**Hand-over after the visit to the structured-cabling customer**

Their installers need to join two network patch cords into one longer link, in cable trays and behind desks. They want an unshielded Cat6A RJ45 inline coupler: a passive white block with a jack at each end. They plan on 300,000 a year.

**In use**
- Swapped by bare hand. Both plug latches face the same way, so that fingers reach them. Each contact is wired to the same number at the far end.
- At most 35 mm long, 17 mm wide and 20 mm high, and 8 g, as it hangs on the cords.
- Dry indoor use, 0 to 60 °C. Plastics to V-0.
- A flat place on top for their marking, at least 18 × 8 mm.
- Holds a 50 N pull between the cords.
- A plug goes in with 20 N at most. 750 matings.

**Electrical**
- Cat6A connecting-hardware limits to 500 MHz for NEXT, FEXT and return loss. NEXT is 54, 46 and 34 dB at 100, 250 and 500 MHz.
- 90 W Power over Ethernet, about 0.5 A in all eight paths at once, with a rise of at most 10 °C.

**Jack interface (IEC 60603-7)**
- Opening 11.9 × 6.8 mm, within 0.1 mm, with draft of 0.25° at most.
- Latch slots 6.3 and 4.06 mm wide; catches end 2.4 mm behind the face.
- Past the catches, the plug's body reaches 5.75 to 6.0 mm and its nose up to 8.3 mm. End play at most 1.1 mm.
- Eight contacts at 1.02 mm pitch, 0.45 to 0.495 mm wide, each within a zone 0.71 mm wide. They meet the plug's blades at 13° to 24° with at least 0.98 N.

**Our side**
We are a mid-size connector maker with assembly, soldering and test lines. We have the usual suppliers: stamping, die casting, machining, plating, moulding, circuit boards, wire forming, cable, printing and die cutting.

**Design reasoning**

**What the brief really asks**

Three demands pull against each other. The contacts must be long enough to spring, yet short and well spaced for 500 MHz. The block must come apart for assembly, yet hold 50 N along its length. And it must be light: a solid polycarbonate block of 31.6 × 15.4 × 18 mm, less two ports 8.8 mm deep, weighs about 7.3 cm³ × 1.2 = 8.8 g. So it has to be hollow.

**Crossing eight paths between two ports**

With both latches up and the ports back to back, the pin order is mirrored. Eight straight wires would join pin 1 to pin 8. The paths must cross, and pair 3-6, which straddles 4-5 in every plug, needs its crosstalk cancelled. A circuit board does both.

A board standing upright between the ports would fit the height. But the contacts would arrive from both sides at the same level, so each holder would cover the other's solder joints. I lay the board flat under the ports instead: 12.2 × 19.2 × 0.8 mm FR4, with all sixteen tails soldered from below.

It has four layers, whose tracks the program doesn't draw. Behind each port, track 3 lies on 5 and 6 on 4, which outweighs the coupling of plug and wires. In the middle, 3 lies on 4 and 6 on 5, which takes back the excess.

**A spring that fits under a plug**

A usual plug presses each contact down by about 0.65 mm. On every other contact, the sloping part that meets the blade is only 5.9 mm long from its knee to the plug's stop. Clamped at the knee, a 0.45 mm wire would see 1.5 × 110,000 × 0.45 × 0.65 / 5.9² = 1,390 MPa. Phosphor bronze CuSn8 spring wire yields at about 1,000 MPa.

So the whole wire bends. From its tail it turns over a deck, runs down past the board's end, climbs to the knee and slopes back at 26°. I estimate 1.0 to 1.6 N over the range of plugs, and up to 970 MPa.

Drawn wire gives a smooth round skin to wipe on; a stamped contact would need its sheared edges coined. The wire is plated with gold over nickel. Inside radii are 0.675 mm, 1.5 wire diameters.

Neighbours take two forms, with tails 7.0 and 8.6 mm from the coupler's centre and knees at 12.3 and 12.9 mm. This parts them against crosstalk. It also makes room for solder pads: in one row at 1.02 mm pitch, 0.7 mm holes with 0.15 mm rings would leave 0.02 mm between pads.

**Keeping sixteen wires in line**

One holder serves both ports. Its slots are 0.55 mm wide, with 0.47 mm vanes between, and a comb guides the tips through their stroke. Flame-retardant nylon (PA6 V0) fills such thin walls and takes the pressed tails, which sit in 0.42 mm holes through 1.0 mm of deck.

Two eight-sided pegs, 1.1 mm across the corners, crush into 1.0 mm board holes. They reach 0.3 mm further than the tails, so they enter first. Four ribs meet the housing's drafted rails only as the insert comes home, and centre the wires in the port. A lug behind each port's back wall places the holder lengthwise, with 0.1 mm of gap.

**Splitting the housing**

A top and a bottom shell would keep the joint out of the line of pull. But the seam would cross both ports, and each 11.9 × 6.8 mm opening would depend on two mouldings meeting. I split it at mid-length. Each opening is then whole in one piece, and the same moulding serves both ends.

The halves snap together. Each has an arm with a barb on one side and a tab with a window on the other. Barb and window are undercut by 8°, so a pull draws them together. Play of 0.15 mm lets the barb clear the window's lip before the rims butt. Spigots at side and roof align the halves.

The pull acts about 15.6 mm up and the barbs sit at 9.6 mm. Tilting about the lower rim, the barbs carry 50 × 15.6 / 9.6 = 81 N, or 41 N each. On a lever of 1.17 mm, the arm's thinnest section, 1.14 × 4.9 mm, sees about 45 MPa of bending and 7 MPa of tension. That is 52 MPa, against about 60 MPa at yield for polycarbonate at room temperature, but only about 50 MPa at 60 °C.

**What the processes ask**

At 600,000 halves a year, injection moulding in flame-retardant polycarbonate (PC V0) is the plain choice. The mould opens along the port. Steel passing through the back wall forms the rear of the catches, and a groove in the port's side lets straight steel form the barb's face. Slides make the window, the grip grooves and the label's field.

The holder is moulded open-and-shut, with no undercuts. The contacts are formed from wire and then plated. Boards are bought, etched and routed in panels. The label is flame-retardant polyester film cut on a steel-rule die, so its artwork can change without touching the mould.

**Order of assembly**

1. Press the sixteen contacts into the holder from above.
2. Press the holder onto the board and solder the tails from below, selectively, as the nearest tail is only about 1 mm from a nylon peg.
3. Slide the insert into one half. The sloping arch in the back wall presses the tips down into the comb, so nothing is threaded blind.
4. Push on the second half until both barbs click.
5. Test wiring, insulation and crosstalk, and gauge the ports.
6. Stick the label over the seam.

**Check against the brief**

- **Size and mass:** met, 31.6 × 15.4 × 18 mm of 35 × 17 × 20 mm, and 5.5 g of 8 g.
- **Port opening:** met as drawn. Width runs from 11.94 mm at the face to 11.86 mm at the stop, height from 6.82 to 6.78 mm. That leaves 0.06 mm for moulding scatter, so it needs gauging. Behind the sill the floor is the holder's cheeks, so the board's usual ±0.08 mm of thickness would use up all that the height has left. The board must be bought to a closer tolerance.
- **Port draft:** met, 0.25°, with the width's taper centred on the nominal size. The 0.5° of the housing's outside would release more easily, but is twice what the jack allows. So the port's steel is polished along the draw, and first mouldings must show that it lets go.
- **Latch slots, catches and room for the nose:** met, 6.3 and 4.06 mm wide, with catches ending at 2.4 mm. Past them the nose has 13.4 mm to the seam and needs 8.3 mm.
- **End play:** met, 6.4 mm of room less 5.75 to 6.0 mm of plug leaves 0.4 to 0.65 mm, where 1.1 mm is allowed.
- **Contact width and pitch:** met at nominal size, 0.45 and 1.02 mm. The width is at its lower limit, so the wire's tolerance may only go upwards.
- **Contact zone:** met as drawn. Contacts 2 to 7 have 0.55 mm slots in a 0.71 mm zone. The comb has no tooth on the outer sides of contacts 1 and 8, so the arch's walls hold them there. An arch of 7.9 mm would leave them 0.155 mm, where the zone allows 0.13 mm; at 7.7 mm it leaves 0.055 mm, and its rear edges are flared by 0.2 mm to lead the wires in. Moulding scatter uses up most of the rest, so all eight need gauging.
- **Contact angle and force:** to be tested. I estimate 13.5° to 20°, and 1.0 N at the lightest, which is barely above 0.98 N. Slight relaxation of the wire would take it below, so both forms need a longer run and more preload before release.
- **Insertion force:** to be tested. Eight wires at 1.6 N, a 26° slope and friction of 0.2 give 12.8 × tan 37° = 10 N, plus the latch.
- **750 matings:** to be tested.
- **50 N pull:** missed on paper at 60 °C, with 52 MPa against about 50 MPa. The arm must be taller than its 5.0 mm, and then be tested. The snap's 0.15 mm of play lets the seam open by about 0.15 × 18 / 9.6 = 0.28 mm at the top.
- **Cat6A:** missed on present estimates. NEXT from 3-6 to 4-5 falls about 1 dB short near 330 MHz, and 6 dB with plugs at the ends of their range. NEXT to the outer pairs and return loss are about 4.5 dB short, FEXT about 7 dB. The board's overlapping tracks need trimming on a network analyser before anyone prints "Cat6A". They act only between 3-6 and 4-5, so the board's layout must also change for the outer pairs, return loss and FEXT.
- **Power over Ethernet:** to be tested. At about 40 milliohms a path, 8 × 0.5² × 0.04 = 0.08 W, and I expect a rise of about 4 °C.
- **Same-number wiring:** to be tested, as it rests on the board's tracks.
- **Latches the same way, swap by hand:** met; the second half is the first turned about the vertical, so both latches face up, and pressing them frees the block.
- **Temperature and V-0:** V-0 grades are specified for both mouldings, and the board's laminate must be ordered to V-0 too. Plain polyester film has no such rating, so the label is bought in flame-retardant polyester rated VTM-0, the UL 94 class for thin film. These ratings and 0 to 60 °C are to be tested.
- **Marking:** met, 21 × 9.8 mm for the 18 × 8 mm asked.

Three more weak spots. The deepest plug, levered down, takes the wires to an estimated 1,100 MPa, past yield, and may leave a small set; the longer run has to cure this as well. A six-way telephone plug overbends contacts 1 and 8. How far is still to be worked out, and if they set, the holder needs a stop under them. And the snap arm bends 0.8 mm at assembly: with a rigid root that is 1.5 × 1.25 × 0.8 / 6.55² = 3.5% strain. The back wall gives as well, so I expect nearer 2%, to be proved on first mouldings.

design.py (build123d, millimetres) builds the pieces and their assembly, and ends with product, the parts list, where each made piece names the folder of its shop programs. Its other words: bodies: what moves as one, the first standing still; joins: how the copies of a body hold; flexible: thin and springy; stops: copies that meet at the end of a range; order: each copy with the way it comes from, and how far; show: about six seconds of the product at work; limbs: a latch, tab or flap that bends as part of its piece; yearly: how many are made in a year; spec: the ratings, loads, sizes and flows of such a product; tools: tool points with their payload.

FILE: design.py
"""Unshielded Cat6A RJ45 inline coupler: two like housing halves snap together round a board with 2 x 8 spring contacts."""
from collections import namedtuple
from math import cos, radians, sqrt, tan

from build123d import *


# Body. A half has its rim at y = 0 and its port toward -y
WIDTH, HEIGHT, HALF = 15.4, 18.0, 15.8
MID = HEIGHT / 2
EDGE_R, SEAM = 0.8, 0.1
DRAFT = 0.5  # the outside narrows toward each port
LEAN = tan(radians(DRAFT))
PARTING_Y = -SEAM * cos(radians(DRAFT))  # where the seam's chamfer begins
WALL, CORNER_R = 1.2, 0.5

# Label and its field
FIELD_W, FIELD_L, FIELD_R, FIELD_Z = 10.2, 21.4, 0.8, HEIGHT - 0.25
LABEL_W, LABEL_L, LABEL_R, LABEL_T = FIELD_W - 0.4, FIELD_L - 0.4, FIELD_R - 0.2, 0.1

# Grip grooves, at 45 degrees in a field on each side
GRIPS, GRIP_PITCH, GRIP_W, GRIP_DEPTH, GRIP_FLANK = 6, 3.9, 1.2, 0.35, 25
GRIP_Y, GRIP_REACH, GRIP_RISE, GRIP_SHORT = 8.4, 5.5, 7.0, 0.5

# Port: RJ45 jack, IEC 60603-7
PORT_W, PORT_H, FLOOR, PORT_DRAFT = 11.9, 6.8, 6.8, 0.25
PORT_TOP = FLOOR + PORT_H
LATCH_W, LATCH_Z, LEVER_W, LEVER_Z = 6.3, 15.6, 4.06, 16.8
CATCH, CATCH_RAMP = 2.4, 0.35
SILL, SILL_LEAD = 1.2, 0.4
WAYS, PITCH, SLOT = 8, 1.02, 0.55
PIN_X = {pin: ((WAYS + 1) / 2 - pin) * PITCH for pin in range(1, WAYS + 1)}
STOP_Y = CATCH + 6.4 - HALF  # the back wall stops the plug, with room for its latch to swing up
BACK_Y = STOP_Y + 1.3  # the rear of that wall
ARCH_W, ARCH_LEAD = 7.7, 0.2  # the wires' way under that wall; its sides keep contacts 1 and 8 in their zones
NOSE_W, NOSE_Z = LATCH_W + 0.4, FLOOR + 4.0  # room for the plug's nose

# Snap: an arm behind a notch on -x, a tab with a window on +x
SNAP_Z = 9.6
NOTCH_H, NOTCH_L, TAB_H, TAB_L, FLANK = 5.6, 2.2, 5.3, 1.2, 30
WINDOW_H, WINDOW_L, WINDOW_Y = 3.1, 1.4, 0.55
RELIEF_H, RELIEF_IN, RELIEF_OUT = 3.2, 5.35, 6.55  # grooves in the port's sides; one runs on and frees the arm
ARM_H, ARM_IN, ARM_OUT = 5.0, 4.15, 5.4
SNAP_PLAY = 0.15  # lets the undercut barb pass the window's lip before the rims butt
BARB_H, BARB_OUT, BARB_Y, BARB_L = 2.7, 6.4, WINDOW_Y + SNAP_PLAY, 1.35
RAMP_L = 1.2  # the barb's lead-in
HOOK = tan(radians(8))  # barb and window are undercut, so that a pull draws them together
PAD_H, PAD_IN, PAD_LEAD, PAD_LEAD_L = 3.8, 5.5, 0.4, 0.7
SPIGOT_Z, SPIGOT_H, SPIGOT_L, SPIGOT_LEAD = 12.6, 2.0, 1.5, 0.5

# Board and the rooms round it
BOARD_W, BOARD_L, BOARD_T, BOARD_Z, BOARD_R, PLAY = 12.2, 19.2, 0.8, 2.3, 1.0, 0.2
BOARD_TOP = BOARD_Z + BOARD_T
ROOM_X, RAIL_X, RAIL_H, POCKET_X, ROOF = 6.3, 5.7, 1.3, 4.4, LEVER_Z - 0.15
HOLE_D, PEG_HOLE_D = 0.7, 1.0
PEGS = [(end * 4.75, end * 7.3) for end in (-1, 1)]

# Holder
HOLDER_W, HOLDER_L, CHANNEL_W, VANE_L, VANE_TOP = 10.6, 24.4, 8.4, 7.0, 6.0
COMB_Y, COMB_TOP, COMB_LEAD = STOP_Y + 0.4, 8.8, 0.1  # the comb stands in the arch
CHEEK_RAMP, CHEEK_RAMP_L = 0.7, 1.5  # lifts the nose of a plug that comes in tilted
DECK_TOP, GRIP_D = BOARD_TOP + 1.2, 0.42  # the tails are pressed through the deck
STANDOFF, SOLDER_L = 0.2, 2.8
PEG_D, PEG_L, PEG_LEAD = PEG_HOLE_D + 0.1, 1.7, 0.15  # eight-sided, across the corners
LUG = 1.0  # a cube on each cheek
RIB_Y, RIB_R = 6.0, 0.5  # crush ribs, square and set on edge

# Contacts: a tail through holder and board, a run down past the board's end, a leg up the holder's nose, and a slope to the comb.
# The whole wire bends: a plug meets 1.0 to 1.6 N a wire, at 13 to 20 degrees.
WIRE, WIRE_LEAD, BEND_R = 0.45, 0.1, 0.9
SLOPE, KNEE_Y, KNEE_Z = 26, -12.3, 6.0  # all slopes lie in one plane
TAIL_Z, TIP_Y = BOARD_Z - 0.6, STOP_Y + 1.2
Form = namedtuple("Form", "knee_y tail_y fall preload")  # the run's fall, and the degrees by which the arch holds the slope down
LONG, SHORT = Form(KNEE_Y, -7.0, 48, 5), Form(-12.9, -8.6, 58, 5.5)  # neighbours stand apart, against crosstalk; two rows of knees
FORMS = {pin: LONG if pin % 2 else SHORT for pin in PIN_X}
DIP, MOST_DIP, PIVOT_Z = 8, 12, 5.5  # degrees by which a usual and the deepest blade press the slope down, and about what height


def slope_z(y):
    """The height of the slopes' centre lines."""
    return KNEE_Z + (y - KNEE_Y) * tan(radians(SLOPE))


def tails():
    """Where the tails of both ports stand."""
    return [(end * x, end * FORMS[pin].tail_y) for pin, x in PIN_X.items() for end in (1, -1)]


def prism(x0, x1, z0, z1, y0, y1, radius=0, draft=DRAFT):
    """A rectangle at y0 that narrows by the draft on the way to y1."""
    with BuildPart() as part:
        with BuildSketch():
            Rectangle(abs(x1 - x0), z1 - z0)
        extrude(amount=abs(y1 - y0), taper=draft)
        if radius:
            fillet(part.edges().group_by(Axis.Z)[1], radius)
    return Plane(((x0 + x1) / 2, y0, (z0 + z1) / 2), x_dir=(1, 0, 0), z_dir=(0, y1 - y0, 0)) * part.part


def at_snap(height):
    """The lower and upper z of something centred on the snap."""
    return SNAP_Z - height / 2, SNAP_Z + height / 2


def trapezoid(height, start, length):
    """The outline of tab or notch as (y, z), from the rim toward +y or -y."""
    low, high = at_snap(height)
    rise = abs(length) * tan(radians(FLANK))
    return [(start, low), (length, low + rise), (length, high - rise), (start, high)]


def grip_grooves():
    """One side's grooves about the middle of their field; those that point at the snap are shorter."""
    with BuildPart() as grooves:
        with BuildSketch():
            for k in range(GRIPS):
                shift = (k - (GRIPS - 1) / 2) * GRIP_PITCH
                reach = GRIP_REACH - GRIP_SHORT * (k in (1, GRIPS - 2))
                start, end = max(-reach, -GRIP_RISE - shift), min(reach, GRIP_RISE - shift)
                with Locations(((start + end) / 2, (start + end) / 2 + shift)):
                    SlotCenterToCenter((end - start) * sqrt(2), GRIP_W, rotation=45)
        extrude(amount=GRIP_DEPTH, taper=GRIP_FLANK)
    return grooves.part


def port_room():
    """All that is hollowed from the face: the plug's room, the two steps of the latch notch and the side grooves."""
    with BuildPart() as room:
        flare = (HALF + STOP_Y) / 2 * tan(radians(PORT_DRAFT))  # the standard's sizes at half depth
        add(prism(-PORT_W / 2 - flare, PORT_W / 2 + flare, FLOOR, PORT_TOP + flare, -HALF, STOP_Y, draft=PORT_DRAFT))
        for width, top in (LATCH_W, LATCH_Z), (LEVER_W, LEVER_Z):
            with BuildSketch(Plane.YZ):
                Polygon((-HALF, MID), (CATCH - HALF, MID), (CATCH - HALF, top - CATCH_RAMP), (-HALF, top), align=None)
            extrude(amount=width / 2, both=True)
        add(prism(RELIEF_IN, RELIEF_OUT, *at_snap(RELIEF_H), -HALF, STOP_Y))
        barb_face = Plane((-BARB_OUT, BARB_Y, 0), z_dir=(HOOK, -1, 0))
        add(prism(-RELIEF_IN, -RELIEF_OUT, *at_snap(RELIEF_H), -HALF, BARB_Y + BARB_L).split(barb_face))
    return room.part


def arch_room():
    """The wires' way under the back wall: their tips press on its sloping roof, and its flared rear edges lead the outer two in."""
    roof = [(y, slope_z(y) + WIRE / 2 / cos(radians(SLOPE))) for y in (BACK_Y, STOP_Y)]
    inner, outer = ARCH_W / 2, ARCH_W / 2 + ARCH_LEAD
    with BuildPart() as room:
        with BuildSketch(Plane.YZ):
            Polygon((STOP_Y, FLOOR), (BACK_Y, FLOOR), *roof, align=None)
        extrude(amount=outer, both=True)
        with BuildSketch():
            for side in -1, 1:
                Polygon((side * inner, STOP_Y), (side * outer, STOP_Y), (side * outer, BACK_Y), (side * inner, BACK_Y - ARCH_LEAD), align=None)
        extrude(amount=HEIGHT, both=True, mode=Mode.SUBTRACT)
    return room.part


def window_room():
    """The window behind the tab; its face toward the rim is undercut like the barb."""
    back, lip = -WINDOW_Y - WINDOW_L, -WINDOW_Y - (BARB_OUT - PAD_IN) * HOOK
    with BuildPart() as room:
        with BuildSketch(Plane.XY.offset(SNAP_Z)):
            Polygon((PAD_IN, back), (WIDTH, back), (WIDTH, -WINDOW_Y), (BARB_OUT, -WINDOW_Y), (PAD_IN, lip), align=None)
        extrude(amount=WINDOW_H / 2, both=True)
    return room.part


def make_housing_half():
    with BuildPart() as half:
        add(prism(-WIDTH / 2, WIDTH / 2, 0, HEIGHT, 0, -HALF))
        fillet(half.edges() - half.faces().sort_by(Axis.Y)[-1].edges(), EDGE_R)
        chamfer(half.faces().sort_by(Axis.Y)[-1].edges(), SEAM)

        # Rooms, hollowed from the rim
        deep, flare = SILL - HALF, (HALF - SILL) * LEAN
        for room in [
            (-RAIL_X, RAIL_X, WALL, FLOOR, 0, deep, CORNER_R),  # tails and holder
            (-ROOM_X, ROOM_X, BOARD_TOP + RAIL_H, FLOOR + PLAY / 2 + flare, 0, deep),  # over the rails
            (-ROOM_X, ROOM_X, FLOOR - WALL, ROOF, 0, BACK_Y, CORNER_R),  # behind the back wall
            (-NOSE_W / 2, NOSE_W / 2, NOSE_Z, ROOF, 0, CATCH - HALF),  # the plug's nose and latch; it leaves the two catches
            *[(side * POCKET_X, side * ROOM_X, PORT_TOP + WALL, ROOF, 0, deep, CORNER_R) for side in (-1, 1)],  # cored corners
        ]:
            add(prism(*room), mode=Mode.SUBTRACT)

        # The board's grooves; their ledges are level, so that the board can't sag under the plugs
        grooves = prism(-ROOM_X, ROOM_X, WALL, BOARD_TOP + PLAY + flare, 0, deep)
        add(grooves.split(Plane.XY.offset(BOARD_Z)), mode=Mode.SUBTRACT)

        # The arch in the back wall
        add(arch_room(), mode=Mode.SUBTRACT)

        # Notch, and the snap arm behind it
        with BuildSketch(Plane.YZ):
            Polygon(*trapezoid(NOTCH_H, 0, -NOTCH_L), align=None)
        extrude(amount=WIDTH, dir=(-1, 0, 0), mode=Mode.SUBTRACT)
        tip = BARB_Y + BARB_L
        for outside, height in (ARM_OUT, ARM_H), (BARB_OUT, BARB_H):
            add(prism(-outside, -ARM_IN, *at_snap(height), BACK_Y, tip))
        with BuildSketch():
            Polygon((-BARB_OUT, tip - RAMP_L), (-ARM_OUT, tip), (-BARB_OUT, tip), align=None)
        extrude(amount=HEIGHT, mode=Mode.SUBTRACT)

        # Tab, flush with the side, its pad and its window
        in_wall = ROOM_X + WALL / 2
        with BuildSketch(Plane.YZ.offset(ROOM_X)):
            Polygon(*trapezoid(TAB_H, PARTING_Y, TAB_L), align=None)
        extrude(amount=WIDTH / 2 + PARTING_Y * LEAN - ROOM_X, dir=(1, 0, 0))
        add(prism(PAD_IN, in_wall, *at_snap(PAD_H), BACK_Y, TAB_L))
        with BuildSketch():
            Polygon((PAD_IN, TAB_L - PAD_LEAD_L), (PAD_IN + PAD_LEAD, TAB_L), (PAD_IN, TAB_L), align=None)
        extrude(amount=HEIGHT, mode=Mode.SUBTRACT)
        add(window_room(), mode=Mode.SUBTRACT)

        # Two spigots enter the other half: one along its side keeps both barbs in their windows, one under its roof keeps the seam level
        for side, roof, end in (in_wall, ROOF + WALL / 2, 0), (ROOM_X, ROOF, SPIGOT_L):
            add(prism(ROOM_X - WALL, side, SPIGOT_Z, SPIGOT_Z + SPIGOT_H, BACK_Y, end))
            add(prism(NOSE_W / 2, POCKET_X, ROOF - WALL, roof, BACK_Y, end))
        for x, z in (ROOM_X, SPIGOT_Z + SPIGOT_H / 2), ((NOSE_W / 2 + POCKET_X) / 2, ROOF):
            chamfer(half.edges().sort_by_distance((x, SPIGOT_L, z))[0], SPIGOT_LEAD)

        # Port, with a lead-in on its sill
        add(port_room(), mode=Mode.SUBTRACT)
        chamfer(half.edges().sort_by_distance((0, -HALF, FLOOR))[0], SILL_LEAD)

        # Grip grooves, sunk square to the drafted sides
        for side in -1, 1:
            face = Plane((side * (WIDTH / 2 - GRIP_Y * LEAN), -GRIP_Y, MID), x_dir=(-LEAN, -side, 0), z_dir=(-side, LEAN, 0))
            add(face * grip_grooves(), mode=Mode.SUBTRACT)

        # Half of the label's field
        with BuildSketch(Plane.XY.offset(FIELD_Z)):
            RectangleRounded(FIELD_W, FIELD_L, FIELD_R)
        extrude(amount=WALL, mode=Mode.SUBTRACT)
    return half.part


def make_holder():
    with BuildPart() as holder:
        with BuildSketch(Plane.XY.offset(BOARD_TOP)):
            Rectangle(HOLDER_W, HOLDER_L)
        extrude(amount=FLOOR - BOARD_TOP, taper=DRAFT)

        # The cheeks beside this channel are the ports' floor; their ends are ramped
        for length, level in (HOLDER_L, VANE_TOP), (HOLDER_L - 2 * VANE_L, DECK_TOP):
            with BuildSketch(Plane.XY.offset(level)):
                Rectangle(CHANNEL_W, length)
            extrude(amount=FLOOR - level, mode=Mode.SUBTRACT)
        nose = HOLDER_L / 2
        with BuildSketch(Plane.YZ):
            Polygon((nose, FLOOR), (nose - CHEEK_RAMP_L, FLOOR), (nose, FLOOR - CHEEK_RAMP), align=None)
            mirror(about=Plane.YZ)
        extrude(amount=HOLDER_W, both=True, mode=Mode.SUBTRACT)

        # Room for the solder round each port's tails; it vents through the slots
        with BuildSketch(Plane.XY.offset(BOARD_TOP)):
            with Locations(*[(0, end * (LONG.tail_y + SHORT.tail_y) / 2) for end in (1, -1)]):
                Rectangle(CHANNEL_W, SOLDER_L)
        extrude(amount=STANDOFF, mode=Mode.SUBTRACT)

        # Each wire drops into a slot, which is open below in front of its heel, and its tail into a tight hole
        for end in 1, -1:
            for pin, x in PIN_X.items():
                heel = FORMS[pin].tail_y - BEND_R
                with BuildSketch(Plane((end * x, 0, 0), x_dir=(0, end, 0), z_dir=(end, 0, 0))):
                    Polygon((-nose, 0), (heel, 0), (heel, DECK_TOP), (COMB_Y, DECK_TOP), (COMB_Y, FLOOR), (-nose, FLOOR), align=None)
                extrude(amount=SLOT / 2, both=True, mode=Mode.SUBTRACT)
        with Locations(*tails()):
            Hole(GRIP_D / 2)

        # Each port's comb keeps the tips apart over their whole stroke
        for end in 1, -1:
            with BuildSketch(Plane.XZ.offset(-end * COMB_Y)) as comb:
                with Locations((0, VANE_TOP)), GridLocations(PITCH, 0, WAYS - 1, 1):
                    Rectangle(PITCH - SLOT, COMB_TOP - VANE_TOP, align=(Align.CENTER, Align.MIN))
                chamfer(comb.vertices().group_by(Axis.Y)[-1], COMB_LEAD)
            extrude(amount=VANE_L - nose - COMB_Y, dir=(0, end, 0))

        # A lug behind each back wall places it along the ports
        with BuildSketch(Plane.XY.offset(FLOOR)):
            with Locations(*[(end * (CHANNEL_W + LUG) / 2, end * (BACK_Y + (PLAY + LUG) / 2)) for end in (1, -1)]):
                Rectangle(LUG, LUG)
        extrude(amount=LUG)

        # Ribs beside each comb meet the rails and centre the wires in their zones of 0.71 (IEC 60603-7)
        with BuildSketch(Plane.XY.offset(BOARD_TOP)):
            with GridLocations(2 * (RAIL_X - RIB_Y * LEAN - RIB_R), 2 * RIB_Y, 2, 2):
                RegularPolygon(RIB_R, 4)
        extrude(amount=RAIL_H)

        # Pegs enter the board before the tails, and their corners crush in its holes
        with BuildSketch(Plane.XY.offset(BOARD_TOP)):
            with Locations(*PEGS):
                RegularPolygon(PEG_D / 2, 8, rotation=22.5)
        extrude(amount=-PEG_L)
        chamfer(holder.edges().group_by(Axis.Z)[0], PEG_LEAD)
    return holder.part


def contact_path(form):
    """The corners of a contact's centre line, as (y, z) from tail to tip; the heel's bend begins at the deck and sets the height."""
    heel = DECK_TOP + BEND_R * tan(radians(90 + form.fall) / 2)
    foot = heel - (form.tail_y - form.knee_y) * tan(radians(form.fall))
    return [(form.tail_y, TAIL_Z), (form.tail_y, heel), (form.knee_y, foot), *[(y, slope_z(y)) for y in (form.knee_y, TIP_Y)]]


def bent_wire(form):
    with BuildPart() as wire:
        with BuildLine(Plane.YZ):
            FilletPolyline(*contact_path(form), radius=BEND_R)
        with BuildSketch(Plane((0, form.tail_y, TAIL_Z))):
            Circle(WIRE / 2)
        sweep()
        chamfer(wire.faces().filter_by(GeomType.PLANE).edges(), WIRE_LEAD)
    return wire.part


def make_short_contact():
    return bent_wire(SHORT)


def make_long_contact():
    return bent_wire(LONG)


def make_board():
    with BuildPart() as board:
        with BuildSketch():
            RectangleRounded(BOARD_W, BOARD_L, BOARD_R)
            for places, d in (tails(), HOLE_D), (PEGS, PEG_HOLE_D):
                with Locations(*places):
                    Circle(d / 2, mode=Mode.SUBTRACT)
        extrude(amount=BOARD_T)
    return board.part


def make_label():
    with BuildPart() as label:
        with BuildSketch():
            RectangleRounded(LABEL_W, LABEL_L, LABEL_R)
        extrude(amount=LABEL_T)
    return label.part


if __name__ == "__main__":
    half, short, long = make_housing_half(), make_short_contact(), make_long_contact()
    ports = [Rot(0, 0, 0), Rot(0, 0, 180)]
    assembly = Compound(children=[
        *[port * half for port in ports],  # Housing half
        Location((0, 0, BOARD_Z)) * make_board(),  # Board-1
        Location() * make_holder(),  # Holder-1
        *[port * Pos(x, 0, 0) * short for port in ports for pin, x in PIN_X.items() if FORMS[pin] is SHORT],  # Short contact
        *[port * Pos(x, 0, 0) * long for port in ports for pin, x in PIN_X.items() if FORMS[pin] is LONG],  # Long contact
        Location((0, 0, FIELD_Z)) * make_label(),  # Label-1
    ])

# Each port's contacts, by pin
FRONT, REAR = ({f"{port} pin {pin}": f"{'Long' if FORMS[pin] is LONG else 'Short'} contact-{first + (pin + 1) // 2}" for pin in PIN_X}
               for port, first in [("front", 0), ("rear", WAYS // 2)])

product = {
    "name": "Cat6A RJ45 inline coupler",
    "yearly": 300000,
    "pieces": {
        "Housing half": {"folder": "housing_half", "material": "PC V0", "finish": "white plastic"},
        "Board": {"folder": "board", "material": "FR4", "finish": "green plastic"},  # green solder mask
        "Holder": {"folder": "holder", "material": "PA6 V0", "finish": "white plastic"},
        # Both contacts are spring wire CuSn8 (C52100), which yields at about 1000 MPa; gold over nickel
        "Short contact": {"folder": "short_contact", "material": "phosphor bronze", "finish": "gold", "flexible": True},
        "Long contact": {"folder": "long_contact", "material": "phosphor bronze", "finish": "gold", "flexible": True},
        "Label": {"folder": "label", "material": "PET", "finish": "white plastic"},  # flame-retardant film, UL 94 VTM-0
    },
    "bodies": {"housing": ["Housing half-1", "Housing half-2"]},
    "joins": [
        ["Housing half-2", "Housing half-1", "snap"],
        ["Holder-1", "Board-1", "press"],
        *[[contact, *join] for contact in (FRONT | REAR).values() for join in [("Holder-1", "press"), ("Board-1", "solder")]],
        *[["Label-1", f"Housing half-{n}", "glue"] for n in (1, 2)],  # self-adhesive; the barbs take a pull
    ],
    "limbs": [
        {"name": name, "of": contact, "box": [[-WIRE, -HALF, PIVOT_Z], [WIRE, 0, NOSE_Z]],
         "at": [0, end * form.knee_y, PIVOT_Z], "axis": [-end, 0, 0], "range": [0, MOST_DIP]}
        for end, port in [(1, FRONT), (-1, REAR)] for (name, contact), form in zip(port.items(), FORMS.values())
    ],
    "stops": [{"joint": pin, "at": 0, "between": [pin, f"Housing half-{n}"]} for n, port in [(1, FRONT), (2, REAR)] for pin in port],
    "order": [
        {"group": "insert", "steps": [
            {"group": "contacts", "steps": [
                {"put": ["Holder-1"]},
                *[{"put": [*port.values()], "from": [0, 0, 1], "travel": 6} for port in (FRONT, REAR)],
            ]},
            {"put": ["Board-1"]},
            {"put": ["@contacts"], "from": [0, 0, 1], "travel": 6},
        ]},
        {"put": ["Housing half-1"]},
        {"put": ["@insert"], "from": [0, 1, 0], "travel": 18},
        {"put": ["Housing half-2"], "from": [0, 1, 0], "travel": 18},
        {"put": ["Label-1"], "from": [0, 0, 1], "travel": 5},
    ],
    "show": [{"move": dict.fromkeys(port, angle), "seconds": 1.5} for angle in (DIP, 0) for port in (FRONT, REAR)],
    "spec": {
        "size": [2 * HALF, WIDTH, HEIGHT],
        "grams": 5.5,
        "volts": 57,
        "amps": {"Short contact-1": 1.5, "Long contact-1": 1.5},
        "mates": [["Housing half-1", "RJ45 jack"], ["Housing half-2", "RJ45 jack"]],
        "swap": {"pull": [0, 1, 0], "grip": "Housing half-2", "tools": False},  # it has no bay: it hangs on two plugs, whose latches free it
        # A pull on the cord; both catches of the port share it
        "loads": [{"on": "Housing half-2", "newtons": 50, "way": [0, 1, 0], "at": [(LATCH_W + LEVER_W) / 4, HALF - CATCH, LATCH_Z]}],
    },
}
